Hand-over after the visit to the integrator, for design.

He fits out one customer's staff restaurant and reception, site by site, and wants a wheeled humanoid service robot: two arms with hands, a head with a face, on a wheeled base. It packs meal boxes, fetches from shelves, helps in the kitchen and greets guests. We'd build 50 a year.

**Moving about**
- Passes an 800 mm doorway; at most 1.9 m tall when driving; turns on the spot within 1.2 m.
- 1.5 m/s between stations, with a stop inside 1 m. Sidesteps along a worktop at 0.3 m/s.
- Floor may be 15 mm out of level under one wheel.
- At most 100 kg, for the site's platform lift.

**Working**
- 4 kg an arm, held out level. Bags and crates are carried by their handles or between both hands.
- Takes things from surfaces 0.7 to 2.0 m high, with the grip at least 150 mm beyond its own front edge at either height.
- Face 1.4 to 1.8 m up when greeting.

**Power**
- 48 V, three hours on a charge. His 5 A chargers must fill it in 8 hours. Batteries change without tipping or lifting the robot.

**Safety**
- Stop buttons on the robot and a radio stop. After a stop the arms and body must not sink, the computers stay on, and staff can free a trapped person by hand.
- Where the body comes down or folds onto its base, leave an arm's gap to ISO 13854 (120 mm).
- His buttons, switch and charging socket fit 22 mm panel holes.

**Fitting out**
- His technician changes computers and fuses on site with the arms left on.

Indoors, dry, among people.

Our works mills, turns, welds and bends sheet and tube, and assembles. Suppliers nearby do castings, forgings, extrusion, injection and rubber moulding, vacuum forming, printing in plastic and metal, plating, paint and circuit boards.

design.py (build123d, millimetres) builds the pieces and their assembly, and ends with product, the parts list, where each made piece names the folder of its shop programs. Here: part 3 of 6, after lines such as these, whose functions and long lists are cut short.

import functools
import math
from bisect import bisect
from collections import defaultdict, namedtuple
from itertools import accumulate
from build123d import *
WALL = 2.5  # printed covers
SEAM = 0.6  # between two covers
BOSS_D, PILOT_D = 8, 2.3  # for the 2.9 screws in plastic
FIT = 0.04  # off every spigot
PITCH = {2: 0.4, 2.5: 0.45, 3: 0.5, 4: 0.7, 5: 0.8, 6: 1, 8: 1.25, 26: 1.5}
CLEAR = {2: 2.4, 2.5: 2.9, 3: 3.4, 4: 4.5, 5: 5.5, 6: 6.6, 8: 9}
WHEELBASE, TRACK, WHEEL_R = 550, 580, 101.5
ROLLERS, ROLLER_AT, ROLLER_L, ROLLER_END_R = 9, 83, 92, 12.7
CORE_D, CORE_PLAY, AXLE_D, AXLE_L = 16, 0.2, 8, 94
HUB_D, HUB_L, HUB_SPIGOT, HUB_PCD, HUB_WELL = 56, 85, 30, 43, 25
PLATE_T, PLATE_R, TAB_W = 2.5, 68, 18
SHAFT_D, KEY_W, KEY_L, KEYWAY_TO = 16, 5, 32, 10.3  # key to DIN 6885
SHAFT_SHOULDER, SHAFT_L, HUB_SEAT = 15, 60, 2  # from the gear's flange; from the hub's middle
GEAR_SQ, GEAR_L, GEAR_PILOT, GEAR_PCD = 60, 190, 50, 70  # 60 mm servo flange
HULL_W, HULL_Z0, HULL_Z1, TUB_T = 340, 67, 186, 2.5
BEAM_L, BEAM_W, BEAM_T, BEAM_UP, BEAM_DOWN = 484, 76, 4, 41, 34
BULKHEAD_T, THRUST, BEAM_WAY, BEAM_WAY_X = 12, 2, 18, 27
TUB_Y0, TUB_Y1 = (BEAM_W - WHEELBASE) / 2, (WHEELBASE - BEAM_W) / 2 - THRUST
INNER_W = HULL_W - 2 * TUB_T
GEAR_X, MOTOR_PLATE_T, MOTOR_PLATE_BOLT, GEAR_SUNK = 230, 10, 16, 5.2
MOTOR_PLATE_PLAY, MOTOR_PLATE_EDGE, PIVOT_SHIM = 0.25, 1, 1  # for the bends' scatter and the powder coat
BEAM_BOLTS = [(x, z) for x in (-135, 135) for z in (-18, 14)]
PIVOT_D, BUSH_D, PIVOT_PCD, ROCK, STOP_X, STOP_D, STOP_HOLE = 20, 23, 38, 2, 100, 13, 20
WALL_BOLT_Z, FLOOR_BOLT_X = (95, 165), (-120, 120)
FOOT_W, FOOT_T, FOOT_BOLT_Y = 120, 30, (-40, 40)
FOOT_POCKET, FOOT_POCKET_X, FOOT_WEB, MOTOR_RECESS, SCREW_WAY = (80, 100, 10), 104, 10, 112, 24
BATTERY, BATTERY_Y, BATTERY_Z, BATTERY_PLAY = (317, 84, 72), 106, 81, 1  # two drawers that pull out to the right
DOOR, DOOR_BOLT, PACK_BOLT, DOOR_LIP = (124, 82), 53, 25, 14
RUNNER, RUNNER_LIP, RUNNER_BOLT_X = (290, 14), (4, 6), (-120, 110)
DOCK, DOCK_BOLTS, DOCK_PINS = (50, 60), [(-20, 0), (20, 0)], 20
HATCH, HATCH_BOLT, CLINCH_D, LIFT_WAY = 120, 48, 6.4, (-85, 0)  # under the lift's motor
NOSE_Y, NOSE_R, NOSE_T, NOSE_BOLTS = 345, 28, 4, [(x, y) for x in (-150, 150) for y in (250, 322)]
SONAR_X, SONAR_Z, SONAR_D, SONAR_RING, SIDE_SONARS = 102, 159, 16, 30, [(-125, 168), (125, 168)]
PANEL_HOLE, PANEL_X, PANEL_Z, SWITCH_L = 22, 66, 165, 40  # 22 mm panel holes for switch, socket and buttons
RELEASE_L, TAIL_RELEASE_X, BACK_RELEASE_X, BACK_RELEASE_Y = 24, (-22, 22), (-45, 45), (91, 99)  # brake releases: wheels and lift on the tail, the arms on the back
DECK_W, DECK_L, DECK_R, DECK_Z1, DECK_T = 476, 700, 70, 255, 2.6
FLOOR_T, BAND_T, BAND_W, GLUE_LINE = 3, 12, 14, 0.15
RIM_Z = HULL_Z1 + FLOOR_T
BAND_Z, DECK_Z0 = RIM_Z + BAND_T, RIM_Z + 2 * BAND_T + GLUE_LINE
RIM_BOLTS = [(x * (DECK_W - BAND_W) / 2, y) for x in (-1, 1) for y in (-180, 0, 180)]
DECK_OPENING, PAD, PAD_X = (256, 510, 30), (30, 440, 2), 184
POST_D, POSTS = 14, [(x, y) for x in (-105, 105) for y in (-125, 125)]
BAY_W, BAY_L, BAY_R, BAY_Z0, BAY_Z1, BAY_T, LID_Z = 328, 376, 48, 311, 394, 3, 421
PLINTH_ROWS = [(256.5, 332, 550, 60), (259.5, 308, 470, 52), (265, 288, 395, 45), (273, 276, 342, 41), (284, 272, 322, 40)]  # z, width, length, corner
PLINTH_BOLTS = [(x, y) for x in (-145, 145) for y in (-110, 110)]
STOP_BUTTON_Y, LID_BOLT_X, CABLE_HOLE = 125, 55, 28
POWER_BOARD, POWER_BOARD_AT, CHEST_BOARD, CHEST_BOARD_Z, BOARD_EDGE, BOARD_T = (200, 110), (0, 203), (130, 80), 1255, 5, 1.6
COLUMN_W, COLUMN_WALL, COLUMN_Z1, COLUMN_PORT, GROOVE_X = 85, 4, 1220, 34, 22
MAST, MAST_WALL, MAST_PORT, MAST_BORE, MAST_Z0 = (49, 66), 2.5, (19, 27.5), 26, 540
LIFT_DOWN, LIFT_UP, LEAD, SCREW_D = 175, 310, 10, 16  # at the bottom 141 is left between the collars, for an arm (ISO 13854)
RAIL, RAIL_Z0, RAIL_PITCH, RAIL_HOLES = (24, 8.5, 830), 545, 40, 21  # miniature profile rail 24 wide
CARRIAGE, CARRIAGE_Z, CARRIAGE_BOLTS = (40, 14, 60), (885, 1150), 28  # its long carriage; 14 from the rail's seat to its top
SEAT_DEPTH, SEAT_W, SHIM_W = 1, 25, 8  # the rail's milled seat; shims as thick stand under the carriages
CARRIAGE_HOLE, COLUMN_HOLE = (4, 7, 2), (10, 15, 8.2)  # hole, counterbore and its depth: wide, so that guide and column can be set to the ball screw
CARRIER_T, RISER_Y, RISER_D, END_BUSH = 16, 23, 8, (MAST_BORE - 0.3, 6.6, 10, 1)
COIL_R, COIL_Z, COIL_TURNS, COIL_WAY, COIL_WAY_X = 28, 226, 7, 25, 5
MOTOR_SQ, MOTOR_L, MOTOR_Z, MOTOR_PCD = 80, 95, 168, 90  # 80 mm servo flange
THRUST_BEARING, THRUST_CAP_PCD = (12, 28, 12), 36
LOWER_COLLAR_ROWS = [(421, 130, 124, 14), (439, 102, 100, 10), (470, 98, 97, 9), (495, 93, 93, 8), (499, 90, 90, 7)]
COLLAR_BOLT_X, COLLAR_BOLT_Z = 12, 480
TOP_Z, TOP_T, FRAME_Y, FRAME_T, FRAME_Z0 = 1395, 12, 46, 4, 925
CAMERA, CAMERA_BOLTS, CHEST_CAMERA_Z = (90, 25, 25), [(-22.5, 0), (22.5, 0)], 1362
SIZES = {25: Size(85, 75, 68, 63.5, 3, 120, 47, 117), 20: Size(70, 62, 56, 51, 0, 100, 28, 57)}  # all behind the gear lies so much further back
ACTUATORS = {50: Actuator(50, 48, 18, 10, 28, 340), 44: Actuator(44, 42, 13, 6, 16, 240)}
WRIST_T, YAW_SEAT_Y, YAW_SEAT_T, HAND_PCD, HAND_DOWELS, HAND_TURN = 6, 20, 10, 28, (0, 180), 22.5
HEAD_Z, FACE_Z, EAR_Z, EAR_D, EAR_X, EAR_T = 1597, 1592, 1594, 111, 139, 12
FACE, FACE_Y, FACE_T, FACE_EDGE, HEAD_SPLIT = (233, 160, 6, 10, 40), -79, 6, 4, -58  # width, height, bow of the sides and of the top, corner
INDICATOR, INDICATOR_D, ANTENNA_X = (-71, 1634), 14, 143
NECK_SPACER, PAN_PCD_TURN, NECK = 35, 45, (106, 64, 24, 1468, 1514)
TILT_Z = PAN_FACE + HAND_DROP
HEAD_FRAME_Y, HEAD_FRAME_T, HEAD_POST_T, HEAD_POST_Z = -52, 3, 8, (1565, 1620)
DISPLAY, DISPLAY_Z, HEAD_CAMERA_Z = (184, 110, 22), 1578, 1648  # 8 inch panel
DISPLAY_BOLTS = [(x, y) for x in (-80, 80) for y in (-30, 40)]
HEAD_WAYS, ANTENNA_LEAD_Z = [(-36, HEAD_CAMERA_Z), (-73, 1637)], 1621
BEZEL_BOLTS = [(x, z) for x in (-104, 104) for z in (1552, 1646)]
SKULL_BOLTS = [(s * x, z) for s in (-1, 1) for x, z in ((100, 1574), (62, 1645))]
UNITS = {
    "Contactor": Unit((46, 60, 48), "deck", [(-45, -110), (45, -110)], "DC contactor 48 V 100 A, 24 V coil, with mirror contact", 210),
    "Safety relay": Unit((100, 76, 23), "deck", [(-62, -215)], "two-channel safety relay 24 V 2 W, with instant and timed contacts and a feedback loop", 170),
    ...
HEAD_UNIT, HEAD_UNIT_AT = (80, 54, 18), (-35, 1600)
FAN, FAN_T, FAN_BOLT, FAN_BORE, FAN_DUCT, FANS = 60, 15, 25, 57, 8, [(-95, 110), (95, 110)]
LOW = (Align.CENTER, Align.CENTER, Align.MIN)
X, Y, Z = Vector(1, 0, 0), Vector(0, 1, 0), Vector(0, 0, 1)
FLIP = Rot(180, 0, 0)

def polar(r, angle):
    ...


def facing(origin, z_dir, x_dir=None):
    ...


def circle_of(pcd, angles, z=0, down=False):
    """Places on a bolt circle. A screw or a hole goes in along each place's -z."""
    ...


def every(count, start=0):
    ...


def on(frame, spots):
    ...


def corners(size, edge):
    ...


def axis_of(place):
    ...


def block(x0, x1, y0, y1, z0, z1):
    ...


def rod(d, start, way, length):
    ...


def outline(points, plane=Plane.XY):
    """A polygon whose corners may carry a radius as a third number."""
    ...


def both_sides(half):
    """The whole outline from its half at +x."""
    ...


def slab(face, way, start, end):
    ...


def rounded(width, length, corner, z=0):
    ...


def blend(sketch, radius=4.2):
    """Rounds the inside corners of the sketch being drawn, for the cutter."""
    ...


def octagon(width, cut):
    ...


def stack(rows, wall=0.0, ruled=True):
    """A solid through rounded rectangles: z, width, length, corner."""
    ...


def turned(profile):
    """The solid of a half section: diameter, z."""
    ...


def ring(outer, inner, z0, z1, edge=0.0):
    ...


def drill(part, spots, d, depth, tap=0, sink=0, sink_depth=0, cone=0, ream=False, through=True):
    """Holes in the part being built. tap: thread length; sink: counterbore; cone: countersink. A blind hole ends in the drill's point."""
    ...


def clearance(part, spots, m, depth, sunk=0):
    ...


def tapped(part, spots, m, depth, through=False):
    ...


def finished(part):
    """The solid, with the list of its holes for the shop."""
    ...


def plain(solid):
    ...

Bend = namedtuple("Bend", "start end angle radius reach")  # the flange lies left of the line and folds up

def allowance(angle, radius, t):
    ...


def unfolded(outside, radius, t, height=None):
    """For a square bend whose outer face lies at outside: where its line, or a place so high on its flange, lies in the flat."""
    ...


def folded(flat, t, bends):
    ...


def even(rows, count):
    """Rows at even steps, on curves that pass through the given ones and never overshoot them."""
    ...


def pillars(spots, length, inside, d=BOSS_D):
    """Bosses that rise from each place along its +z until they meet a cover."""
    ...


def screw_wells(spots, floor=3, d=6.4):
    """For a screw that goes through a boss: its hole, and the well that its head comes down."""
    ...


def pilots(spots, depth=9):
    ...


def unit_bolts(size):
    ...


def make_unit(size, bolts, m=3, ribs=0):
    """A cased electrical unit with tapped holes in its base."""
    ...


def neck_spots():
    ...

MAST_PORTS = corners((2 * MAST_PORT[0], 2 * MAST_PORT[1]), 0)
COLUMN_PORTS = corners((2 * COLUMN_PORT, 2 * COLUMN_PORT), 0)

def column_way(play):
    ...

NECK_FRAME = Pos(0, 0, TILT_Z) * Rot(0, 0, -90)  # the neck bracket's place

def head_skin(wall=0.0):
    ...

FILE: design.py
def face_outline(inset=0.0):
    """Four bowed sides and four round corners."""
    w, h, side, top, corner = FACE
    w, h = w / 2 - inset, h / 2 - inset
    x, y = w - side - 2, h - top - 2
    with BuildSketch() as face:
        with BuildLine():
            for s in (-1, 1):
                ThreePointArc((s * x, -y), (s * w, 0), (s * x, y))
                ThreePointArc((-x, s * y), (0, s * h), (x, s * y))
        make_face()
        fillet(face.vertices(), corner - inset)
    return face.face()


FACE_FRAME = facing((0, FACE_Y, FACE_Z), -Y, X)


def make_face_window():
    with BuildPart() as part:
        extrude(face_outline(0.2), FACE_T, Z)
        fillet(part.edges().group_by(Axis.Z)[-1], FACE_EDGE)
        with Locations((INDICATOR[0], INDICATOR[1] - FACE_Z)):
            Hole(INDICATOR_D / 2)
    return finished(part)


def bezel_spots():
    return [facing((x, HEAD_FRAME_Y, z), -Y) for x, z in BEZEL_BOLTS]


def skull_spots():
    return [facing((x, HEAD_FRAME_Y + HEAD_FRAME_T, z), Y) for x, z in SKULL_BOLTS]


def make_bezel():
    with BuildPart() as part:
        add(head_skin())
        add([head_skin(WALL), block(-200, 200, HEAD_SPLIT, 200, 1400, 1800)], mode=Mode.SUBTRACT)
        add(pillars(bezel_spots(), 26, head_skin(1)))
        add([FACE_FRAME * slab(face_outline(), Z, 0, 10), FACE_FRAME * slab(face_outline(6) - [Pos(x, z - FACE_Z) * rounded(14, 14, 6) for x, z in BEZEL_BOLTS], Z, -6, 1)], mode=Mode.SUBTRACT)
        add(FACE_FRAME * slab(face_outline(-3.6) - face_outline(-2.4), Z, 2, 10), mode=Mode.SUBTRACT)  # a groove round the window
        add(pilots(bezel_spots(), 10), mode=Mode.SUBTRACT)
    return finished(part)


EARS = [facing((s * EAR_X, 0, EAR_Z), X * s, Z) for s in (1, -1)]
EAR_BOLTS = circle_of(80, (90, 270))


def make_skull():
    with BuildPart() as part:
        add(head_skin())
        add([ear * rod(EAR_D, (0, 0, 0), -Z, 24) for ear in EARS])
        add([head_skin(WALL), block(-200, 200, -200, HEAD_SPLIT + SEAM, 1400, 1800)], mode=Mode.SUBTRACT)
        add([ear * rod(94, (0, 0, 0), -Z, 8) for ear in EARS])
        add(pillars(skull_spots(), 150, head_skin(1), 10))
        add(screw_wells(skull_spots()), mode=Mode.SUBTRACT)
        add(slab(rounded(NECK[0] + 4, 150, 20).moved(Pos(0, -20)), Z, 1480, 1535), mode=Mode.SUBTRACT)  # the neck swings in here
        add([rod(3, (EAR_X + 1, 0, ANTENNA_LEAD_Z), -X, 12)] + [ear * rod(44, (0, 0, 1), -Z, 12) for ear in EARS] + [ear * spot * rod(PILOT_D, (0, 0, 1), -Z, 10) for ear in EARS for spot in EAR_BOLTS], mode=Mode.SUBTRACT)
        add([slab(rounded(60, 3, 1.4).moved(Pos(0, HEAD_Z + 8 * k)).rotate(Axis.X, 90), Y, 70, 100) for k in range(-2, 3)], mode=Mode.SUBTRACT)  # vents
    return finished(part)


def make_ear_pod(antenna=False):
    with BuildPart() as part:
        Cylinder(EAR_D / 2, EAR_T, align=LOW)
        fillet(part.edges().group_by(Axis.Z)[-1], 5)
        Cylinder(32, EAR_T - WALL, align=LOW, mode=Mode.SUBTRACT)
        with PolarLocations(9, 6), Locations((0, 0), (9, 0)):  # sound holes
            Cylinder(1.2, EAR_T, align=LOW, mode=Mode.SUBTRACT)
        add(screw_wells(EAR_BOLTS), mode=Mode.SUBTRACT)
        if antenna:
            add([rod(5, (EAR_D / 2 - 8, 0, ANTENNA_X - EAR_X), X, 10), rod(2.4, (25, 0, ANTENNA_X - EAR_X), X, 30)], mode=Mode.SUBTRACT)
    return finished(part)


def make_antenna():
    return plain(turned([(0, -8), (5, -8), (5, 0), (7, 0), (6, 13), (4.6, 13), (4.6, 50), (8, 53), (8, 62, 3), (0, 62)]))


def make_neck_sleeve():
    w, deep, corner, z0, z1 = NECK
    spots = on(NECK_FRAME, neck_spots())
    with BuildPart() as part:
        extrude(rounded(w, deep, corner, z0), z1 - z0, Z)
        extrude(rounded(w - 2 * WALL, deep - 2 * WALL, corner - WALL, z0), z1 - z0, Z, mode=Mode.SUBTRACT)
        add([spot * rod(9, (0, 0, 0), Z, deep / 2 - 19) for spot in spots])
        add(screw_wells(spots), mode=Mode.SUBTRACT)
    return finished(part)


def make_head_post():
    """x points forward and y up from the tilt axis."""
    d, top = ACTUATORS[44].d, HEAD_POST_Z[1] - TILT_Z + 10
    front = -HEAD_FRAME_Y - HEAD_FRAME_T
    with BuildPart() as part:
        with BuildSketch() as post:
            Circle(d / 2 + 6)
            add(outline([(18, 12), (front, 30), (front, top), (front - 18, top, 6), (-18, 21)]))
            blend(post, 5.2)
            Circle(d / 2, mode=Mode.SUBTRACT)
        extrude(amount=HEAD_POST_T)
        tapped(part, circle_of(d + 6, every(4, 45), HEAD_POST_T), 3, HEAD_POST_T, through=True)
        tapped(part, [facing((front, z - TILT_Z, HEAD_POST_T / 2), X) for z in HEAD_POST_Z], 4, 10)
    return finished(part)


HEAD_POST_X = YAW_SEAT_Y - HEAD_POST_T / 2
HEAD_UNIT_BOLTS = [(HEAD_UNIT_AT[0] + x, HEAD_UNIT_AT[1] + z) for x, z in ((-30, 0), (30, 0))]


def make_head_frame():
    """y is the height above the floor."""
    spots = lambda points: [Pos(*p, HEAD_FRAME_T) for p in points]
    with BuildPart() as part:
        with BuildSketch():
            add(rounded(226, 120, 16).moved(Pos(0, 1600)))
            with Locations((48, 1600)):
                RectangleRounded(40, 44, 8, mode=Mode.SUBTRACT)
        extrude(amount=HEAD_FRAME_T)
        clearance(part, spots(BEZEL_BOLTS + [(x, DISPLAY_Z + z) for x, z in DISPLAY_BOLTS] + [(x, HEAD_CAMERA_Z) for x, _ in CAMERA_BOLTS]), 3, HEAD_FRAME_T)
        drill(part, spots(HEAD_UNIT_BOLTS), CLEAR[3], HEAD_FRAME_T, cone=6.72)
        drill(part, spots(HEAD_WAYS), 6, HEAD_FRAME_T)  # leads
        drill(part, spots([(HEAD_POST_X, z) for z in HEAD_POST_Z]), CLEAR[4], HEAD_FRAME_T)
        tapped(part, spots(SKULL_BOLTS), 3, HEAD_FRAME_T, through=True)
    return finished(part)


def make_display():
    with BuildPart() as part:
        add(make_unit(DISPLAY, []))
        add(block(-92, 92, -55, 55, 0, 14) - block(-86, 86, -36, 46, 0, 14), mode=Mode.SUBTRACT)
        add(block(0, 32, -30, 50, 0, 5), mode=Mode.SUBTRACT)
        tapped(part, [Pos(*p) * FLIP for p in DISPLAY_BOLTS], 3, 7)
    return finished(part)


# ---------------------------------------------------------------- Lift

def carriage_spots(z):
    """On the column's outside, where a carriage's screws go in."""
    return [facing((COLUMN_W / 2, y, z + dz), X) for y, dz in corners((CARRIAGE_BOLTS, CARRIAGE_BOLTS), 0)]


def make_column():
    hole, sink, sunk = CARRIAGE_HOLE
    with BuildPart() as part:
        extrude(column_section(), COLUMN_Z1 - HULL_Z1, Z)
        tapped(part, [Pos(*p) * FLIP for p in COLUMN_PORTS], 8, 24)
        drill(part, [facing((COIL_WAY_X, COLUMN_W / 2, COIL_Z - HULL_Z1), Y)], COIL_WAY, COLUMN_WALL)  # the coiled cable comes in
        drill(part, [spot for z in CARRIAGE_Z for spot in carriage_spots(z - HULL_Z1)], hole, COLUMN_WALL, sink=sink, sink_depth=sunk)
        tapped(part, [facing((x, COLUMN_W / 2, COLLAR_BOLT_Z - HULL_Z1), Y) for x in (-COLLAR_BOLT_X, COLLAR_BOLT_X)], 3, COLUMN_WALL, through=True)
    return finished(part)


def column_section():
    with BuildSketch() as section:
        RectangleRounded(COLUMN_W, COLUMN_W, 5)
        with PolarLocations(COLUMN_W / 2, 4), Locations((0, -GROOVE_X), (0, GROOVE_X)):
            Rectangle(4, 4, mode=Mode.SUBTRACT)
        add(outline([(*p, 3) for p in octagon(COLUMN_W - 2 * COLUMN_WALL, 17.5)]), mode=Mode.SUBTRACT)
        with Locations(COLUMN_PORTS):
            Circle((8 - PITCH[8]) / 2, mode=Mode.SUBTRACT)
    return section.face()

def mast_section():
    """A tube for the screw's end bush, a rib for the rail's screws, a thicker wall for its seat, and on each side a way for cables."""
    x, y, boss = MAST[0] / 2 - MAST_WALL, MAST[1] / 2 - MAST_WALL, 8
    with BuildSketch() as ways:
        add(outline(both_sides([(x - boss, -y), (x - boss, boss - y), (x, boss - y), (x, y - boss), (x - boss, y - boss), (x - boss, y)])))
        Circle(MAST_BORE / 2 + MAST_WALL, mode=Mode.SUBTRACT)
        with Locations((x, 0)):
            Rectangle(2 * SEAT_DEPTH, MAST[1], mode=Mode.SUBTRACT)
        Rectangle(x, 10, align=(Align.MIN, Align.CENTER), mode=Mode.SUBTRACT)
        Rectangle(x, MAST_WALL, align=(Align.MAX, Align.CENTER), mode=Mode.SUBTRACT)
        fillet(ways.vertices(), 1.5)
    with BuildSketch() as section:
        RectangleRounded(*MAST, 3)
        add(ways.sketch, mode=Mode.SUBTRACT)
        Circle(MAST_BORE / 2, mode=Mode.SUBTRACT)
        with Locations(MAST_PORTS):
            Circle((6 - PITCH[6]) / 2, mode=Mode.SUBTRACT)
    return section.face()


RAIL_SEAT = facing((MAST[0] / 2 - SEAT_DEPTH, 0, RAIL_Z0), X, Z)  # x runs up the rail


def rail_spots(height):
    return [Pos(RAIL[2] / 2 + RAIL_PITCH * (k - (RAIL_HOLES - 1) / 2), 0, height) for k in range(RAIL_HOLES)]


def make_mast():
    with BuildPart() as part:
        extrude(mast_section(), TOP_Z - MAST_Z0, Z)
        add(block(MAST[0] / 2 - SEAT_DEPTH, MAST[0], -RAIL[0] / 2, SEAT_W - RAIL[0] / 2, 0, TOP_Z - MAST_Z0), mode=Mode.SUBTRACT)  # the rail is pressed against the seat's front edge
        for z, turn in ((0, FLIP), (TOP_Z - MAST_Z0, Pos())):
            tapped(part, [Pos(*p, z) * turn for p in MAST_PORTS], 6, 20)
        tapped(part, on(Pos(0, 0, -MAST_Z0) * RAIL_SEAT, rail_spots(0)), 4, 7)
    return finished(part)


def rail_body(start, end, play=0.0):
    """Its balls run in a groove on each side."""
    w, h = RAIL[0] / 2 + play, RAIL[1] + play
    return slab(outline(both_sides([(w, 0), (w, 4.8), (w - 1.2, 6), (w, 7.2), (w, h)]), Plane.YZ), X, start, end)


def make_rail():
    with BuildPart() as part:
        add(rail_body(0, RAIL[2]))
        drill(part, rail_spots(RAIL[1]), CLEAR[4], RAIL[1], sink=8, sink_depth=4.5)
    return finished(part)


def make_carriage():
    w, h, length = CARRIAGE
    with BuildPart() as part:
        add(block(-length / 2, length / 2, -w / 2, w / 2, 3.4, h))
        add(rail_body(-length, length, 0.02), mode=Mode.SUBTRACT)
        tapped(part, [Pos(*p, h) for p in corners((CARRIAGE_BOLTS, CARRIAGE_BOLTS), 0)], 3, 4.5)
    return finished(part)


def make_carriage_shim():
    with BuildPart() as part:
        with BuildSketch():
            RectangleRounded(CARRIAGE_BOLTS + 2 * SHIM_W, SHIM_W, 1)
        extrude(amount=SEAT_DEPTH)
        clearance(part, [Pos(s * CARRIAGE_BOLTS / 2, 0, SEAT_DEPTH) for s in (-1, 1)], 3, SEAT_DEPTH)
    return finished(part)


SET_SCREW = facing((0, -23, 8), -Y)  # keeps the ball nut from unscrewing


def make_set_screw():
    with BuildPart() as part:
        add(turned([(0, -10), (3, -10), (4, -9.5), (4, 0), (0, 0)]))
        with BuildSketch():
            RegularPolygon(1, 6, major_radius=False)
        extrude(amount=-2.5, mode=Mode.SUBTRACT)
    return finished(part)


def make_nut_carrier():
    sunk = MAST[1] / 2 + SET_SCREW.position.Y
    with BuildPart() as part:
        with BuildSketch():
            RectangleRounded(*MAST, 3)
            with Locations((0, RISER_Y + 10)):
                RectangleRounded(14, 32, 6.5, mode=Mode.SUBTRACT)  # the coiled cable is laid in from the side
        extrude(amount=CARRIER_T)
        tapped(part, [Pos(0, 0, CARRIER_T)], 26, CARRIER_T, through=True)
        clearance(part, [Pos(*p) * FLIP for p in MAST_PORTS], 6, CARRIER_T)
        drill(part, [SET_SCREW * Pos(0, 0, sunk)], 5, sunk, through=False)
        tapped(part, [SET_SCREW], 4, 11, through=True)
    return finished(part)


THRUST_Z = HULL_Z1 - THRUST_BEARING[2]
SCREW_TOP = MAST_Z0 + LIFT_UP


def drive_end(play=0.0):
    """The ball screw's end has a flat, and stands in the motor's hollow shaft."""
    return rod(10 + play, (0, 0, MOTOR_Z - 26 - 10 * play), Z, 26 + 10 * play) - block(4 + play / 2, 8, -8, 8, 100, MOTOR_Z)


def make_ball_screw():
    with BuildPart() as part:
        add(turned([(0, MOTOR_Z), (THRUST_BEARING[0], MOTOR_Z), (THRUST_BEARING[0], HULL_Z1), (SCREW_D, HULL_Z1), (SCREW_D, SCREW_TOP), (0, SCREW_TOP)]))
        add(drive_end())
        tapped(part, [Pos(0, 0, SCREW_TOP)], 6, 14)
    return finished(part)


def make_ball_nut():
    """z = 0 is its shoulder; its nose has a thread M26 x 1.5."""
    return plain(turned([(SCREW_D + 0.1, -42), (32, -42), (32, 0), (26, 0), (26, 16), (SCREW_D + 0.1, 16)]))


def make_lift_motor():
    with BuildPart() as part:
        extrude(rounded(MOTOR_SQ, MOTOR_SQ, 8, MOTOR_Z), 8, -Z)
        extrude(outline(octagon(MOTOR_SQ, 24), Plane.XY.offset(MOTOR_Z)), MOTOR_L, -Z)
        add(rod(20.1, (0, 0, MOTOR_Z), -Z, 40), mode=Mode.SUBTRACT)
        clearance(part, circle_of(MOTOR_PCD, every(4, 45), MOTOR_Z), 5, 8)
    return finished(part)


def make_lift_rotor():
    with BuildPart() as part:
        add(rod(20, (0, 0, MOTOR_Z - 0.5), -Z, 39.4))
        add(drive_end(0.04), mode=Mode.SUBTRACT)
    return finished(part)


def make_thrust_cap():
    with BuildPart() as part:
        add(ring(THRUST_CAP_PCD + 10, 24, 0, 3))
        clearance(part, circle_of(THRUST_CAP_PCD, every(3), 3), 3, 3)
    return finished(part)


def make_column_foot():
    z0, (hole, sink, sunk) = HULL_Z1 - FOOT_T, COLUMN_HOLE
    with BuildPart() as part:
        add(block(-INNER_W / 2, INNER_W / 2, -FOOT_W / 2, FOOT_W / 2, z0, HULL_Z1))
        add(rod(MOTOR_RECESS, (0, 0, z0), Z, MOTOR_Z - z0), mode=Mode.SUBTRACT)
        for x in (-FOOT_POCKET_X, FOOT_POCKET_X):
            extrude(rounded(*FOOT_POCKET, z0).moved(Pos(x, 0)), FOOT_T - FOOT_WEB, Z, mode=Mode.SUBTRACT)
        add([rod(THRUST_BEARING[1], (0, 0, THRUST_Z), Z, 20), rod(SCREW_WAY, (0, 0, z0), Z, FOOT_T)], mode=Mode.SUBTRACT)
        drill(part, [Pos(*p, MOTOR_Z) * FLIP for p in COLUMN_PORTS], hole, HULL_Z1 - MOTOR_Z, sink=sink, sink_depth=sunk)
        add(rod(CABLE_HOLE + 4, (*LIFT_WAY, z0), Z, FOOT_T), mode=Mode.SUBTRACT)  # the motor's lead
        tapped(part, circle_of(MOTOR_PCD, every(4), MOTOR_Z, down=True), 5, 10)
        tapped(part, circle_of(THRUST_CAP_PCD, every(3), HULL_Z1), 3, 7)
        tapped(part, [Pos(x, y, HULL_Z1) for x in FLOOR_BOLT_X for y in (-25, 25)], 5, 10, through=True)
        tapped(part, [facing((s * INNER_W / 2, y, z0 + FOOT_T / 2), X * s) for s in (-1, 1) for y in FOOT_BOLT_Y], 8, 15)
    return finished(part)


def lower_collar_spots():
    return [facing((x, COLUMN_W / 2, COLLAR_BOLT_Z), Y) for x in (-COLLAR_BOLT_X, COLLAR_BOLT_X)]


def lid_spots(z, way):
    return [facing((x, 0, z), way) for x in (-LID_BOLT_X + 3, LID_BOLT_X - 3)]


def make_lower_collar():
    with BuildPart() as part:
        add(stack(LOWER_COLLAR_ROWS))
        add([Pos(0, -0.3) * column_way(0.3), *screw_wells(lower_collar_spots(), 2.5), *pilots(lid_spots(LID_Z, Z), 8)], mode=Mode.SUBTRACT)
    return finished(part)


# ---------------------------------------------------------------- Chassis

TUB_BEND, BEAM_BEND = 2.5, 4
BULKHEAD_Y = (TUB_Y0 + BULKHEAD_T / 2, TUB_Y1 - BULKHEAD_T / 2)
WALL_BOLTS = [(y, z) for y in BULKHEAD_Y for z in WALL_BOLT_Z]


DOOR_Z, PACK_END = BATTERY_Z + BATTERY[2] / 2, BATTERY[0] - HULL_W / 2
HATCH_BOLTS = corners((2 * HATCH_BOLT, 2 * HATCH_BOLT), 0)
DOOR_BOLTS = [(s * BATTERY_Y + y, DOOR_Z) for s in (-1, 1) for y in (-DOOR_BOLT, DOOR_BOLT)]
RUNNERS = [(s * BATTERY_Y + k * (BATTERY[1] + BATTERY_PLAY) / 2, k) for s in (-1, 1) for k in (-1, 1)]  # y of the lip's inner face, and the side that it is on
RUNNER_MIDDLE = sum(RUNNER_BOLT_X) / 2
RUNNER_BOLTS = [(x, y - k * (RUNNER[1] / 2 - RUNNER_LIP[0])) for y, k in RUNNERS for x in RUNNER_BOLT_X]
DOCK_SCREWS = [(s * BATTERY_Y + y, DOOR_Z + z) for s in (-1, 1) for y, z in DOCK_BOLTS]


def tub_flat():
    up = lambda z: unfolded(HULL_W / 2, TUB_BEND, TUB_T, z - HULL_Z0)
    with BuildSketch() as flat:
        with Locations((0, (TUB_Y0 + TUB_Y1) / 2)):
            RectangleRounded(2 * up(HULL_Z1), TUB_Y1 - TUB_Y0, 2)
        for points, d in ((WALL_BOLTS, CLEAR[6]), ([(y, HULL_Z1 - FOOT_T / 2) for y in FOOT_BOLT_Y], CLEAR[8]), (SIDE_SONARS, SONAR_D + 0.3)):
            with Locations([(s * up(z), y) for s in (-1, 1) for y, z in points]):
                Circle(d / 2, mode=Mode.SUBTRACT)
        with Locations([(-up(DOOR_Z), y) for y in (-BATTERY_Y, BATTERY_Y)]):
            RectangleRounded(BATTERY[2] + 3, BATTERY[1] + 3, 3, mode=Mode.SUBTRACT)
        with Locations(HATCH_BOLTS + [(-up(z), y) for y, z in DOOR_BOLTS]):
            Circle(CLINCH_D / 2, mode=Mode.SUBTRACT)
        with Locations(RUNNER_BOLTS + [(up(z), y) for y, z in DOCK_SCREWS]):
            Circle(CLEAR[4] / 2, mode=Mode.SUBTRACT)
        Circle(MOTOR_RECESS / 2, mode=Mode.SUBTRACT)
    x = unfolded(HULL_W / 2, TUB_BEND, TUB_T)
    return flat.face(), TUB_T, [Bend((x, TUB_Y1), (x, TUB_Y0), 90, TUB_BEND, 200), Bend((-x, TUB_Y0), (-x, TUB_Y1), 90, TUB_BEND, 200)]


def make_tub():
    return plain(folded(*tub_flat()))


def make_motor_hatch():
    """The lift's motor comes out through it; its slots let the air in."""
    with BuildPart() as part:
        with BuildSketch():
            RectangleRounded(HATCH, HATCH, 8)
            with GridLocations(12, 1, 7, 1):
                SlotOverall(70, 6, rotation=90, mode=Mode.SUBTRACT)
        extrude(amount=TUB_T)
        clearance(part, [Pos(*p, TUB_T) for p in HATCH_BOLTS], 5, TUB_T)
    return finished(part)


def door_flat():
    """Its inside lies on z = 0; the lower edge folds outward as a grip."""
    w, h = DOOR
    line = unfolded(h / 2 + 2, TUB_BEND, TUB_T)
    end = unfolded(h / 2 + 2, TUB_BEND, TUB_T, DOOR_LIP)
    with BuildSketch() as flat:
        add(outline(both_sides([(w / 2, -end, 4), (w / 2, h / 2, 6)])))
        with Locations([(s * x, 0) for s in (-1, 1) for x in (DOOR_BOLT, PACK_BOLT)]):
            Circle(CLEAR[5] / 2, mode=Mode.SUBTRACT)
    return flat.face(), TUB_T, [Bend((w / 2, -line), (-w / 2, -line), 90, TUB_BEND, 30)]


def make_battery_door():
    return plain(folded(*door_flat()))


def make_runner():
    """y = 0 is the inner face of its lip."""
    (length, w), (lip, high), seat = RUNNER, RUNNER_LIP, BATTERY_Z - HULL_Z0 - TUB_T
    with BuildPart() as part:
        add([block(-length / 2, length / 2, lip - w, lip, 0, seat), block(-length / 2, length / 2, 0, lip, 0, seat + high)])
        tapped(part, [Pos(x - RUNNER_MIDDLE, lip - w / 2) * FLIP for x in RUNNER_BOLT_X], 4, seat, through=True)
    return finished(part)


def dock_nose(play=0.0):
    """The contact block and the two guide pins, which reach into the pack."""
    return [block(-12 - play, 12 + play, -8 - play, 8 + play, -8 - play, 0), *(rod(6 + 2 * play, (x, 15, 0), -Z, 14 + play) for x in (-DOCK_PINS, DOCK_PINS))]


def make_battery():
    """39 cells 21700 in a case. z = 0 is the end with the contacts; the other is screwed to the door."""
    length, w, h = BATTERY
    with BuildPart() as part:
        extrude(rounded(w, h, 3), length, -Z)
        add(dock_nose(0.3), mode=Mode.SUBTRACT)
        tapped(part, [Pos(x, 0, -length) * FLIP for x in (-PACK_BOLT, PACK_BOLT)], 5, 9)
    return finished(part)


def make_dock():
    deep = INNER_W / 2 - PACK_END
    with BuildPart() as part:
        extrude(rounded(DOCK[1], DOCK[0], 3), deep, Z)
        add(dock_nose())
        tapped(part, [Pos(*p, deep) for p in DOCK_BOLTS], 4, 9)
    return finished(part)


def make_clinch_nut():
    return plain(turned([(5, -0.9), (CLINCH_D, -0.9), (CLINCH_D, 0), (8.7, 0), (8.7, 2), (5, 2)]))


def make_bulkhead():
    """y is the height above the floor; z = 0 is the face toward the axle."""
    top = lambda points: [Pos(x, WHEEL_R + z, BULKHEAD_T) for x, z in points]
    with BuildPart() as part:
        with BuildSketch():
            add(outline(both_sides([(INNER_W / 2, HULL_Z0 + TUB_T, 4), (INNER_W / 2, HULL_Z1)])))
            with Locations((-62, 158), (62, 158)):
                RectangleRounded(90, 30, 10, mode=Mode.SUBTRACT)
        extrude(amount=BULKHEAD_T)
        drill(part, top([(0, 0)]), PIVOT_D, BULKHEAD_T, ream=True)
        tapped(part, top([polar(PIVOT_PCD / 2, a) for a in every(4, 45)]), 5, BULKHEAD_T, through=True)
        tapped(part, top(BEAM_BOLTS), 6, BULKHEAD_T, through=True)
        clearance(part, top([(-STOP_X, 0), (STOP_X, 0)]), 6, BULKHEAD_T)
        tapped(part, [facing((s * INNER_W / 2, z, BULKHEAD_T / 2), X * s) for s in (-1, 1) for z in WALL_BOLT_Z], 6, 12)
        tapped(part, [facing((x, HULL_Z1, BULKHEAD_T / 2), Y) for x in FLOOR_BOLT_X], 5, 11)
    return finished(part)


def beam_flat():
    """The web lies on z = 0 and the flanges fold up: on the robot it is turned over."""
    side, half = functools.partial(unfolded, BEAM_W / 2, BEAM_BEND, BEAM_T), BEAM_L / 2
    with BuildSketch() as flat:
        RectangleRounded(BEAM_L, 2 * side(BEAM_UP + BEAM_DOWN - 6), 4)
        with Locations([(x, side(BEAM_UP)) for x in (-STOP_X, STOP_X)]):
            Circle(STOP_HOLE / 2, mode=Mode.SUBTRACT)
        with Locations([(x, s * side(BEAM_UP - z)) for x, z in BEAM_BOLTS for s in (-1, 1)]):
            Circle(CLEAR[6] / 2, mode=Mode.SUBTRACT)  # the key reaches each screw through the far flange
        across_web = (MOTOR_PLATE_BOLT, side(BEAM_UP - MOTOR_PLATE_BOLT), side(BEAM_UP + MOTOR_PLATE_BOLT))
        with Locations([(i * (GEAR_X + MOTOR_PLATE_T / 2), j * y) for i in (-1, 1) for j in (-1, 1) for y in across_web]):
            Circle(CLEAR[5] / 2, mode=Mode.SUBTRACT)
        with Locations((-BEAM_WAY_X, 0), (BEAM_WAY_X, 0)):
            Circle(BEAM_WAY / 2, mode=Mode.SUBTRACT)  # leads
    y = side()
    return flat.face(), BEAM_T, [Bend((-half, y), (half, y), 90, BEAM_BEND, 100), Bend((half, -y), (-half, -y), 90, BEAM_BEND, 100)]


def make_axle_beam():
    with BuildPart() as part:
        add(folded(*beam_flat()))
        drill(part, [facing((0, BEAM_W / 2, BEAM_UP), Y)], BUSH_D, BEAM_W, ream=True)
    return finished(part)


def motor_plate_spots(inset=0.0, play=0.0):
    """On the beam's top and its two sides, where the screws go in; with inset and play, on the plate."""
    bolts, z = (-MOTOR_PLATE_BOLT, MOTOR_PLATE_BOLT), MOTOR_PLATE_T / 2
    return [facing((BEAM_UP - inset, y, z), X) for y in bolts] + [facing((x, s * (BEAM_W / 2 - inset - play), z), Y * s) for x in bolts for s in (-1, 1)]


def make_motor_plate():
    """Closes the beam's end and carries the drive. x points up; z = 0 is the gear's flange."""
    top, half = BEAM_UP - BEAM_T, BEAM_W / 2 - BEAM_T - MOTOR_PLATE_PLAY
    with BuildPart() as part:
        with BuildSketch():
            add(outline([(-BEAM_DOWN, -half, 2), (top, -half, BEAM_BEND + 1), (top, half, BEAM_BEND + 1), (-BEAM_DOWN, half, 2)]))
            Circle((GEAR_PILOT + FIT) / 2, mode=Mode.SUBTRACT)
        extrude(amount=MOTOR_PLATE_T)
        fillet(part.faces().sort_by(Axis.Z)[0].outer_wire().edges(), MOTOR_PLATE_EDGE)  # leads it into the beam
        clearance(part, circle_of(GEAR_PCD, every(4, 45), MOTOR_PLATE_T), 5, MOTOR_PLATE_T, sunk=GEAR_SUNK)
        tapped(part, motor_plate_spots(BEAM_T, MOTOR_PLATE_PLAY), 5, 9)
    return finished(part)


PIVOT_L = BULKHEAD_T + BEAM_W + 2 * THRUST + PIVOT_SHIM + 0.2  # shims are chosen to leave 0.2 of end play


def make_pivot_pin():
    with BuildPart() as part:
        add(turned([(0, -6), (49, -6), (50, -5.5), (50, 0), (PIVOT_D - FIT, 0), (PIVOT_D - FIT, PIVOT_L - 1), (PIVOT_D - 2, PIVOT_L), (0, PIVOT_L)]))
        clearance(part, circle_of(PIVOT_PCD, every(4, 45), -6, down=True), 5, 6)
        tapped(part, [Pos(0, 0, PIVOT_L)], 8, 16)
    return finished(part)


def make_pivot_bush():
    return plain(turned([(PIVOT_D + 0.06, -THRUST), (30, -THRUST), (30, 0), (BUSH_D + 0.08, 0), (BUSH_D + 0.08, 11), (BUSH_D - 1, 11.5), (PIVOT_D + 0.06, 11.5)]))


def make_rocker_stop():
    with BuildPart() as part:
        add(ring(STOP_D, 0, 0, 9, 0.5))
        tapped(part, [Pos(0, 0, 9)], 6, 9, through=True)
    return finished(part)


def nose_skin(wall=0.0):
    """The nose reaches from the tub at y = TUB_Y1 toward +y; at the front it is turned round."""
    with BuildPart() as body:
        with BuildSketch(Plane.XZ):
            add(outline(both_sides([(HULL_W / 2 - wall, HULL_Z0 + wall, 42 - wall), (HULL_W / 2 - wall, HULL_Z1 + 60)])))
        extrude(amount=wall - NOSE_Y)
        fillet(body.edges().group_by(Axis.Y)[-1].filter_by(lambda e: e.center().Z < HULL_Z1 + 59), NOSE_R - wall)
    return body.part


def make_nose(tail=False):
    with BuildPart() as part:
        add(nose_skin())
        add(nose_skin(NOSE_T), mode=Mode.SUBTRACT)
        add(block(-200, 200, 1 - TUB_Y0, 400, 0, HULL_Z1), mode=Mode.INTERSECT)
        add([block(*sorted((0.95 * x, 1.2 * x)), y - 6, y + 6, HULL_Z1 - 12, HULL_Z1) & nose_skin(1) for x, y in NOSE_BOLTS])
        add(block(-200, 200, 0, (WHEELBASE + BEAM_W) / 2 + 2, 0, WHEEL_R + BEAM_UP + 9), mode=Mode.SUBTRACT)  # the axle passes
        add(pilots([Pos(*p, HULL_Z1) * FLIP for p in NOSE_BOLTS]), mode=Mode.SUBTRACT)
        add([rod(SONAR_D + 0.3, (x, NOSE_Y, SONAR_Z), -Y, 6) for x in (-SONAR_X, SONAR_X)], mode=Mode.SUBTRACT)
        if tail:
            add([rod(PANEL_HOLE + 0.3, (x, NOSE_Y, PANEL_Z), -Y, 6) for x in (-PANEL_X, PANEL_X, *TAIL_RELEASE_X)], mode=Mode.SUBTRACT)
        else:
            add([slab(rounded(w, h, h / 2 - 0.2).moved(Pos(0, z)).rotate(Axis.X, 90), Y, NOSE_Y - 2, NOSE_Y) for w, h, z in ((168, 24, SONAR_Z), (166, 3, 122))], mode=Mode.SUBTRACT)
    return finished(part)


def make_sonar():
    """z = 0 is the outside of the wall that it is pushed through."""
    return plain(turned([(0, -24), (SONAR_D, -24), (SONAR_D, 0), (SONAR_D + 2, 0), (SONAR_D + 2, 2.5), (0, 2.5)]))


def make_panel_nut():
    with BuildPart() as part:
        with BuildSketch():
            RegularPolygon(13.5, 6, major_radius=False)
            Circle(PANEL_HOLE / 2, mode=Mode.SUBTRACT)
        extrude(amount=-4)
    return finished(part)


def make_main_switch():
    """It goes in from behind the wall, whose outside is z = 0."""
    return plain(turned([(0, -SWITCH_L), (34, -SWITCH_L), (34, -NOSE_T), (PANEL_HOLE, -NOSE_T), (PANEL_HOLE, 6), (20, 6), (20, 13, 2), (0, 13)]))


def make_panel_part(head, height, body):
    """A socket or button for a 22 mm panel hole."""
    return plain(turned([(0, -body), (PANEL_HOLE, -body), (PANEL_HOLE, 0), (28, 0), (28, 3), (20, 3), (20, height * 0.5), (head, height * 0.5), (head, height, 2), (0, height)]))


# ---------------------------------------------------------------- Wheels

def wheel_key():
    return block(SHAFT_D / 2 - 3, SHAFT_D / 2 + 2, -KEY_W / 2, KEY_W / 2, SHAFT_SHOULDER + 8, SHAFT_SHOULDER + 8 + KEY_L)


def make_wheel_key():
    return plain(wheel_key())


def make_gearmotor():
    """z = 0 is its flange; the shaft points to +z."""
    with BuildPart() as part:
        extrude(rounded(GEAR_SQ, GEAR_SQ, 4), 14, -Z)
        add(ring(GEAR_SQ - 2, 0, -76, 0))
        extrude(outline(octagon(GEAR_SQ, 7), Plane.XY.offset(-76)), GEAR_L - 76, -Z)
        add(ring(GEAR_PILOT, 0, 0, 3, 0.5))
        add(rod(22.1, (0, 0, 3), -Z, 33), mode=Mode.SUBTRACT)
        tapped(part, circle_of(GEAR_PCD, every(4, 45)), 5, 10)
    return finished(part)


def make_wheel_shaft():
    with BuildPart() as part:
        add(turned([(0, -29.9), (22, -29.9), (22, SHAFT_SHOULDER), (SHAFT_D - 0.02, SHAFT_SHOULDER), (SHAFT_D - 0.02, SHAFT_L - 0.5), (SHAFT_D - 1, SHAFT_L), (0, SHAFT_L)]))
        add(wheel_key(), mode=Mode.SUBTRACT)
        tapped(part, [Pos(0, 0, SHAFT_L)], 6, 16)
    return finished(part)


def make_wheel_hub():
    half, end, spigot = HUB_L / 2, HUB_L / 2 + PLATE_T, HUB_SPIGOT - 0.2
    with BuildPart() as part:
        add(turned([(SHAFT_D + 1, -end), (spigot - 1, -end), (spigot, 0.5 - end), (spigot, -half), (HUB_D - 1, -half), (HUB_D, 0.5 - half), (HUB_D, half - 0.5), (HUB_D - 1, half), (spigot, half),
                    (spigot, end - 0.5), (spigot - 1, end), (HUB_WELL, end), (HUB_WELL, HUB_SEAT), (SHAFT_D, HUB_SEAT), (SHAFT_D, 0.5 - end)]))
        add(block(0, KEYWAY_TO, -KEY_W / 2, KEY_W / 2, -end, HUB_SEAT), mode=Mode.SUBTRACT)
        tapped(part, circle_of(HUB_PCD, every(3, 60), half) + circle_of(HUB_PCD, every(3, 60), -half, down=True), 6, 12)
    return finished(part)


def wheel_plate_flat(hand):
    """The outer face lies on z = 0; nine tabs fold up to meet the rollers' axles squarely."""
    half = allowance(45, PLATE_T, PLATE_T) / 2
    setback = 2 * PLATE_T * math.tan(math.pi / 8)
    outer, deep = AXLE_L / 2 + PLATE_T, HUB_L / 2 + PLATE_T
    edge = outer * math.sqrt(2) - deep  # where the outer faces of plate and tab would meet
    line = edge - setback + half
    hole = line + half + (deep * math.sqrt(2) - outer) - setback
    inner, tip = ROLLER_AT - TAB_W / 2, ROLLER_AT + TAB_W / 2
    with BuildSketch() as flat:
        Circle(PLATE_R)
        with PolarLocations(0, ROLLERS):
            add(outline([(x, y * hand, *r) for x, y, *r in [(60, -10), (tip, 4, 8), (tip, hole), (inner, hole), (inner, line - 5, 2), (60, line - 5)]][::hand]))
            with Locations((ROLLER_AT, hole * hand)):
                Circle(TAB_W / 2)
                Circle(CLEAR[5] / 2, mode=Mode.SUBTRACT)
        Circle(HUB_SPIGOT / 2, mode=Mode.SUBTRACT)
        with PolarLocations(HUB_PCD / 2, 3, 60):
            Circle(CLEAR[6] / 2, mode=Mode.SUBTRACT)
        with PolarLocations(46, ROLLERS):
            Circle(9, mode=Mode.SUBTRACT)
    ends = [[tuple(Vector(x, line * hand).rotate(Axis.Z, a))[:2] for x in (inner, tip)][::hand] for a in every(ROLLERS)]
    return flat.face(), PLATE_T, [Bend(a, b, 45, PLATE_T, 26) for a, b in ends]


def make_wheel_plate(hand):
    return plain(folded(*wheel_plate_flat(hand)))


def make_roller():
    """Its crown follows the wheel's circle."""
    half, end = ROLLER_L / 2, ROLLER_END_R
    with BuildPart() as part:
        with BuildSketch(Plane.XZ) as section:
            with BuildLine():
                ThreePointArc((end, -half), (WHEEL_R - ROLLER_AT, 0), (end, half))
                Polyline((end, half), (CORE_D / 2, half), (CORE_D / 2, -half), (end, -half))
            make_face()
            fillet(section.vertices().group_by(Axis.X)[-1], 2)
        revolve(axis=Axis.Z)
    return finished(part)


def make_roller_core():
    return plain(ring(CORE_D, AXLE_D + CORE_PLAY, 0.5 - AXLE_L / 2, AXLE_L / 2 - 0.5, 0.3))


def make_roller_axle():
    with BuildPart() as part:
        add(ring(AXLE_D, 0, -AXLE_L / 2, AXLE_L / 2, 0.3))
        tapped(part, [Pos(0, 0, AXLE_L / 2), Pos(0, 0, -AXLE_L / 2) * FLIP], 5, 9.5)
    return finished(part)


# ---------------------------------------------------------------- Deck and bay

def unit_spots(carrier):
    return [(x + i, y + j) for unit in UNITS.values() if unit.on == carrier for x, y in unit.spots for i, j in unit_bolts(unit.size)]


FLOOR_BOLTS = [(x, y) for x in FLOOR_BOLT_X for y in (-25, 25, *BULKHEAD_Y)]
POWER_BOARD_HOLES = corners(POWER_BOARD, BOARD_EDGE) + [(0, POWER_BOARD[1] / 2 - BOARD_EDGE), (0, 0)]
POWER_BOARD_BOLTS = [(POWER_BOARD_AT[0] + x, POWER_BOARD_AT[1] + y) for x, y in POWER_BOARD_HOLES]
FLOOR_WAYS = [(x, y) for x in (-30, 30) for y in (-280, 280)] + [(x, 280) for x in (-PANEL_X, PANEL_X)] + [(150, -92), (150, 92), LIFT_WAY]


def make_deck_floor():
    spots = lambda points: [Pos(*p, FLOOR_T) for p in points]
    with BuildPart() as part:
        with BuildSketch():
            RectangleRounded(DECK_W, DECK_L, DECK_R)
            RectangleRounded(COLUMN_W + 3, COLUMN_W + 3, 6, mode=Mode.SUBTRACT)
            with Locations(FLOOR_WAYS):
                Circle(CABLE_HOLE / 2, mode=Mode.SUBTRACT)
        extrude(amount=FLOOR_T)
        clearance(part, spots(FLOOR_BOLTS + POSTS), 5, FLOOR_T)
        clearance(part, spots(RIM_BOLTS + unit_spots("deck") + [(x, s * y) for x, y in NOSE_BOLTS for s in (-1, 1)]), 3, FLOOR_T)
        tapped(part, spots(POWER_BOARD_BOLTS), 3, FLOOR_T, through=True)
    return finished(part)


def make_grommet(hole, sheet):
    """Lines a cable hole; z = 0 is the sheet's top."""
    return plain(turned([(hole - 2, 1), (hole + 4, 1, 0.5), (hole + 4, 0), (hole, 0), (hole, -sheet), (hole + 1.2, -sheet), (hole - 1, -sheet - 1.5), (hole - 2, -sheet - 1.5)]))


def deck_band():
    return rounded(DECK_W, DECK_L, DECK_R) - rounded(DECK_W - 2 * BAND_W, DECK_L - 2 * BAND_W, DECK_R - BAND_W)


def make_deck_rim():
    with BuildPart() as part:
        extrude(deck_band(), BAND_T, Z)
        drill(part, [Pos(*p) * FLIP for p in RIM_BOLTS], PILOT_D, 9, through=False)
    return finished(part)


def make_light_bar(length):
    with BuildPart() as part:
        Box(length, BAND_W, BAND_T, align=LOW)
    return finished(part)


def make_corner_lens():
    with BuildPart() as part:
        add(ring(2 * DECK_R, 2 * (DECK_R - BAND_W), 0, BAND_T))
        add(block(0, DECK_R, 0, DECK_R, 0, BAND_T), mode=Mode.INTERSECT)
    return finished(part)


def deck_skin(wall=0.0, below=0.0):
    with BuildPart() as body:
        add(stack([(DECK_Z0 - below, DECK_W + below / 4, DECK_L + below / 4, DECK_R + below / 8), (226 - wall / 2, DECK_W - 3.25, DECK_L - 3.25, DECK_R - 1.625),
                   (DECK_Z1 - wall, 416 + wall * 1.2, 640 + wall * 1.2, 40 + wall * 0.6)], wall))
        fillet(body.edges().filter_by(Plane.XY).group_by(Axis.Z)[1] + body.edges().filter_by(Plane.XY).group_by(Axis.Z)[2], 14 - wall)
    return body.part


def make_deck():
    with BuildPart() as part:
        add(deck_skin())
        add(deck_skin(DECK_T, 1), mode=Mode.SUBTRACT)
        extrude(rounded(*DECK_OPENING, DECK_Z0), 60, Z, mode=Mode.SUBTRACT)
    return finished(part)


def make_deck_pad():
    with BuildPart() as part:
        extrude(rounded(*PAD[:2], 10), PAD[2], Z)
    return finished(part)


def make_bay_post():
    length = BAY_Z0 - RIM_Z
    with BuildPart() as part:
        add(ring(POST_D, 0, 0, length, 0.5))
        tapped(part, [Pos(0, 0, length), FLIP], 5, 12)
    return finished(part)


def make_bay_floor():
    spots = lambda points: [Pos(*p, FLOOR_T) for p in points]
    with BuildPart() as part:
        with BuildSketch():
            RectangleRounded(BAY_W - 2 * BAY_T - 1, BAY_L - 2 * BAY_T - 1, BAY_R - BAY_T)
            RectangleRounded(COLUMN_W + 3, COLUMN_W + 3, 6, mode=Mode.SUBTRACT)
            with Locations([(x, y) for x in (-80, 80) for y in (-90, 90)]):
                SlotOverall(56, CABLE_HOLE, mode=Mode.SUBTRACT)  # leads and air
        extrude(amount=FLOOR_T)
        clearance(part, spots(POSTS), 5, FLOOR_T)
        clearance(part, spots(PLINTH_BOLTS + unit_spots("bay")), 3, FLOOR_T)
    return finished(part)


def make_plinth(vents=False):
    """One half of the waist between deck and bay, at +y."""
    z, w, length, r = PLINTH_ROWS[-1]
    rows = even([(*row, 0, 0) for row in PLINTH_ROWS], 11)
    rows = [row[:4] for row in rows] + [(298, w, length, r), (BAY_Z0 - 2, BAY_W, BAY_L, BAY_R), (BAY_Z0, BAY_W, BAY_L, BAY_R)]
    room = [(z - WALL, *rest) for z, *rest in rows[:-3]] + [(300, w, length, r), (BAY_Z0 - 2, BAY_W - 12, BAY_L - 12, BAY_R - 6), (BAY_Z0 + 1, BAY_W - 12, BAY_L - 12, BAY_R - 6)]
    with BuildPart() as part:
        add(stack([(DECK_Z1, *rows[0][1:]), *rows]))
        add([stack(room, WALL), block(-200, 200, -300, SEAM / 2, 0, 400)], mode=Mode.SUBTRACT)
        add([rod(BOSS_D, (*p, BAY_Z0), -Z, 8) for p in PLINTH_BOLTS if p[1] > 0])
        add(pilots([Pos(*p, BAY_Z0) * FLIP for p in PLINTH_BOLTS], 7), mode=Mode.SUBTRACT)
        if vents:
            add([block(x - 2.5, x + 2.5, 150, 180, 273, 297) for x in range(-90, 91, 10)], mode=Mode.SUBTRACT)  # air inlet
    return finished(part)


def bay_window_flat():
    """Half of the dark band that the lidars look through."""
    radius, height = BAY_R - BAY_T, BAY_Z1 - BAY_Z0
    x = unfolded(BAY_W / 2, radius, BAY_T)
    with BuildSketch() as flat:
        Rectangle(2 * unfolded(BAY_W / 2, radius, BAY_T, BAY_L / 2 - SEAM / 2), height)
    return flat.face(), BAY_T, [Bend((x, height / 2), (x, -height / 2), 90, radius, 250), Bend((-x, -height / 2), (-x, height / 2), 90, radius, 250)]


def make_bay_window():
    return plain(folded(*bay_window_flat()))


FAN_Z = LID_Z - 3 - FAN_DUCT


def fan_spots(z, way, fans=FANS):
    return [facing((x + i, y + j, z), way) for x, y in fans for i, j in corners((2 * FAN_BOLT, 2 * FAN_BOLT), 0)]


def make_fan():
    """z = 0 is its outlet."""
    with BuildPart() as part:
        with BuildSketch():
            RectangleRounded(FAN, FAN, 4)
            Circle(FAN_BORE / 2, mode=Mode.SUBTRACT)
            Circle(13)
            with PolarLocations(FAN_BORE / 4, 7):
                Rectangle(FAN_BORE / 2 + 1, 1.5)
        extrude(amount=-FAN_T)
        clearance(part, fan_spots(0, Z, [(0, 0)]), 3, FAN_T)
    return finished(part)


def make_lid():
    with BuildPart() as part:
        extrude(rounded(BAY_W, BAY_L, BAY_R, BAY_Z1), LID_Z - BAY_Z1, Z)
        fillet(part.edges().group_by(Axis.Z)[-1], 22)
        body = part.part.moved(Pos(0, -1, -1))
        with BuildPart(mode=Mode.SUBTRACT) as room:
            extrude(rounded(BAY_W - 10, BAY_L - 10, BAY_R - 5, BAY_Z1), LID_Z - BAY_Z1 - 3, Z)
            fillet(room.edges().group_by(Axis.Z)[-1], 19)
        extrude(rounded(BAY_W - 6.6, BAY_L - 6.6, BAY_R - 3.3, BAY_Z1) - rounded(BAY_W - 10, BAY_L - 10, BAY_R - 5, BAY_Z1), 4, -Z)  # lip inside the window
        add([block(x - 2, x + 2, COLUMN_W / 2, BAY_L / 2 - 4, BAY_Z1 + 6, LID_Z - 1) & body for x in (-20, 20)])  # ribs beside the stop button
        add([column_way(1), rod(PANEL_HOLE + 0.3, (0, STOP_BUTTON_Y, BAY_Z1), Z, 40), *(spot * rod(3.4, (0, 0, -1), Z, 5) for spot in lid_spots(LID_Z, -Z))], mode=Mode.SUBTRACT)
        extrude(rounded(30, 8, 3.9, BAY_Z1 + 10).moved(Pos(0, -168)), 30, Z, mode=Mode.SUBTRACT)
        for fan in FANS:  # duct and grille
            add(Pos(*fan) * slab(rounded(FAN, FAN, 4) - Face(Wire.make_circle(FAN_BORE / 2)), Z, FAN_Z, FAN_Z + FAN_DUCT + 1))
            add([Pos(*fan) * slab(rounded(2 * math.sqrt(26 ** 2 - y ** 2), 5, 2.4).moved(Pos(0, y)), Z, FAN_Z, LID_Z) for y in range(-21, 22, 7)], mode=Mode.SUBTRACT)
        add(pilots(fan_spots(FAN_Z, Z), FAN_DUCT), mode=Mode.SUBTRACT)
    return finished(part)


def make_lidar():
    size = UNITS["Lidar"].size
    with BuildPart() as part:
        extrude(rounded(*size[:2], 6), 18, Z)
        add(ring(size[0] - 4, 0, 18, size[2], 2))
        tapped(part, [Pos(*p) * FLIP for p in unit_bolts(size)], 3, 8)
    return finished(part)


# ---------------------------------------------------------------- Putting it together

PLACES, BODIES, SHAPES = defaultdict(list), defaultdict(list), {}
JOINS, JOINTS, DRIVES, COUPLES, LOOPS, STOPS, CABLES, TOOLS, WHEELS = ([] for _ in range(9))
BODIES["base"] = []

def numbers(vector, digits=4):
    return [round(v, digits) + 0.0 for v in vector]


def point(frame, x=0, y=0, z=0):
    return numbers((frame * Pos(x, y, z)).position)


def way(frame, x=0, y=0, z=0):
    return (frame * Pos(x, y, z)).position - frame.position


def other_side(place):
    """Where a piece that is symmetric about its own XZ plane, or mirrored in it, lies on the right."""
    plane, flip = Plane(place), lambda v: Vector(-v.X, v.Y, v.Z)
    return facing(flip(plane.origin), flip(plane.z_dir), flip(plane.x_dir))


def copy_of(piece, place, body):
    PLACES[piece].append(place)
    BODIES[body].append(name := f"{piece}-{len(PLACES[piece])}")
    return name


class Group:
    """What is built on one bench, in its order."""

    def __init__(self, name):
        self.name, self.steps = name, []

    def step(self, copies, side=None, travel=100):
        self.steps.append({"put": copies} | ({} if side is None else {"path": [numbers(v) for v in side]} if isinstance(side, list) else {"from": numbers(side.normalized()), "travel": travel}))
        return copies

    def fit(self, piece, place, body, side=None, travel=100, **joins):
        name, = self.step([copy_of(piece, place, body)], side, travel)
        JOINS.extend([name, other, how] for how, other in joins.items())
        return name

    def unit(self, parts, side=None, travel=100):
        return self.step([copy_of(*part) for part in parts], side, travel)

    def screws(self, piece, spots, body, travel=60):
        names = []
        for side in dict.fromkeys(tuple(numbers(axis_of(spot))) for spot in spots):
            names += self.unit([(piece, spot, body) for spot in spots if tuple(numbers(axis_of(spot))) == side], Vector(side), travel)
        return names

    def take(self, group, side=None, travel=150):
        self.steps.append({"group": group.name, "steps": group.steps})
        self.step(["@" + group.name], side, travel)


def joint(name, on_body, moves, frame, axis, span=None, kind="hinge", **more):
    JOINTS.append({"name": name, "type": kind, "on": on_body, "moves": moves, "at": point(frame), "axis": numbers(axis, 12)} | ({"range": list(span)} if span else {}) | more)


def drive(name, parts, rated, peak, speed, brake=False):
    DRIVES.append({"joint": name, "by": list(parts), "rated": rated, "peak": peak, "speed": speed, "brake": brake})


def lift_by(spots, height):
    return [spot * Pos(0, 0, height) for spot in spots]


def behind_gear(face, size):
    return face * Pos(0, 0, -SIZES[size].longer)


def dowels(group, piece, spots, body, holder, travel=30):
    """Pins that are driven in along each place's -z; the place is their leading end."""
    for spot in spots:
        group.fit(piece, spot, body, axis_of(spot), travel, press=holder)
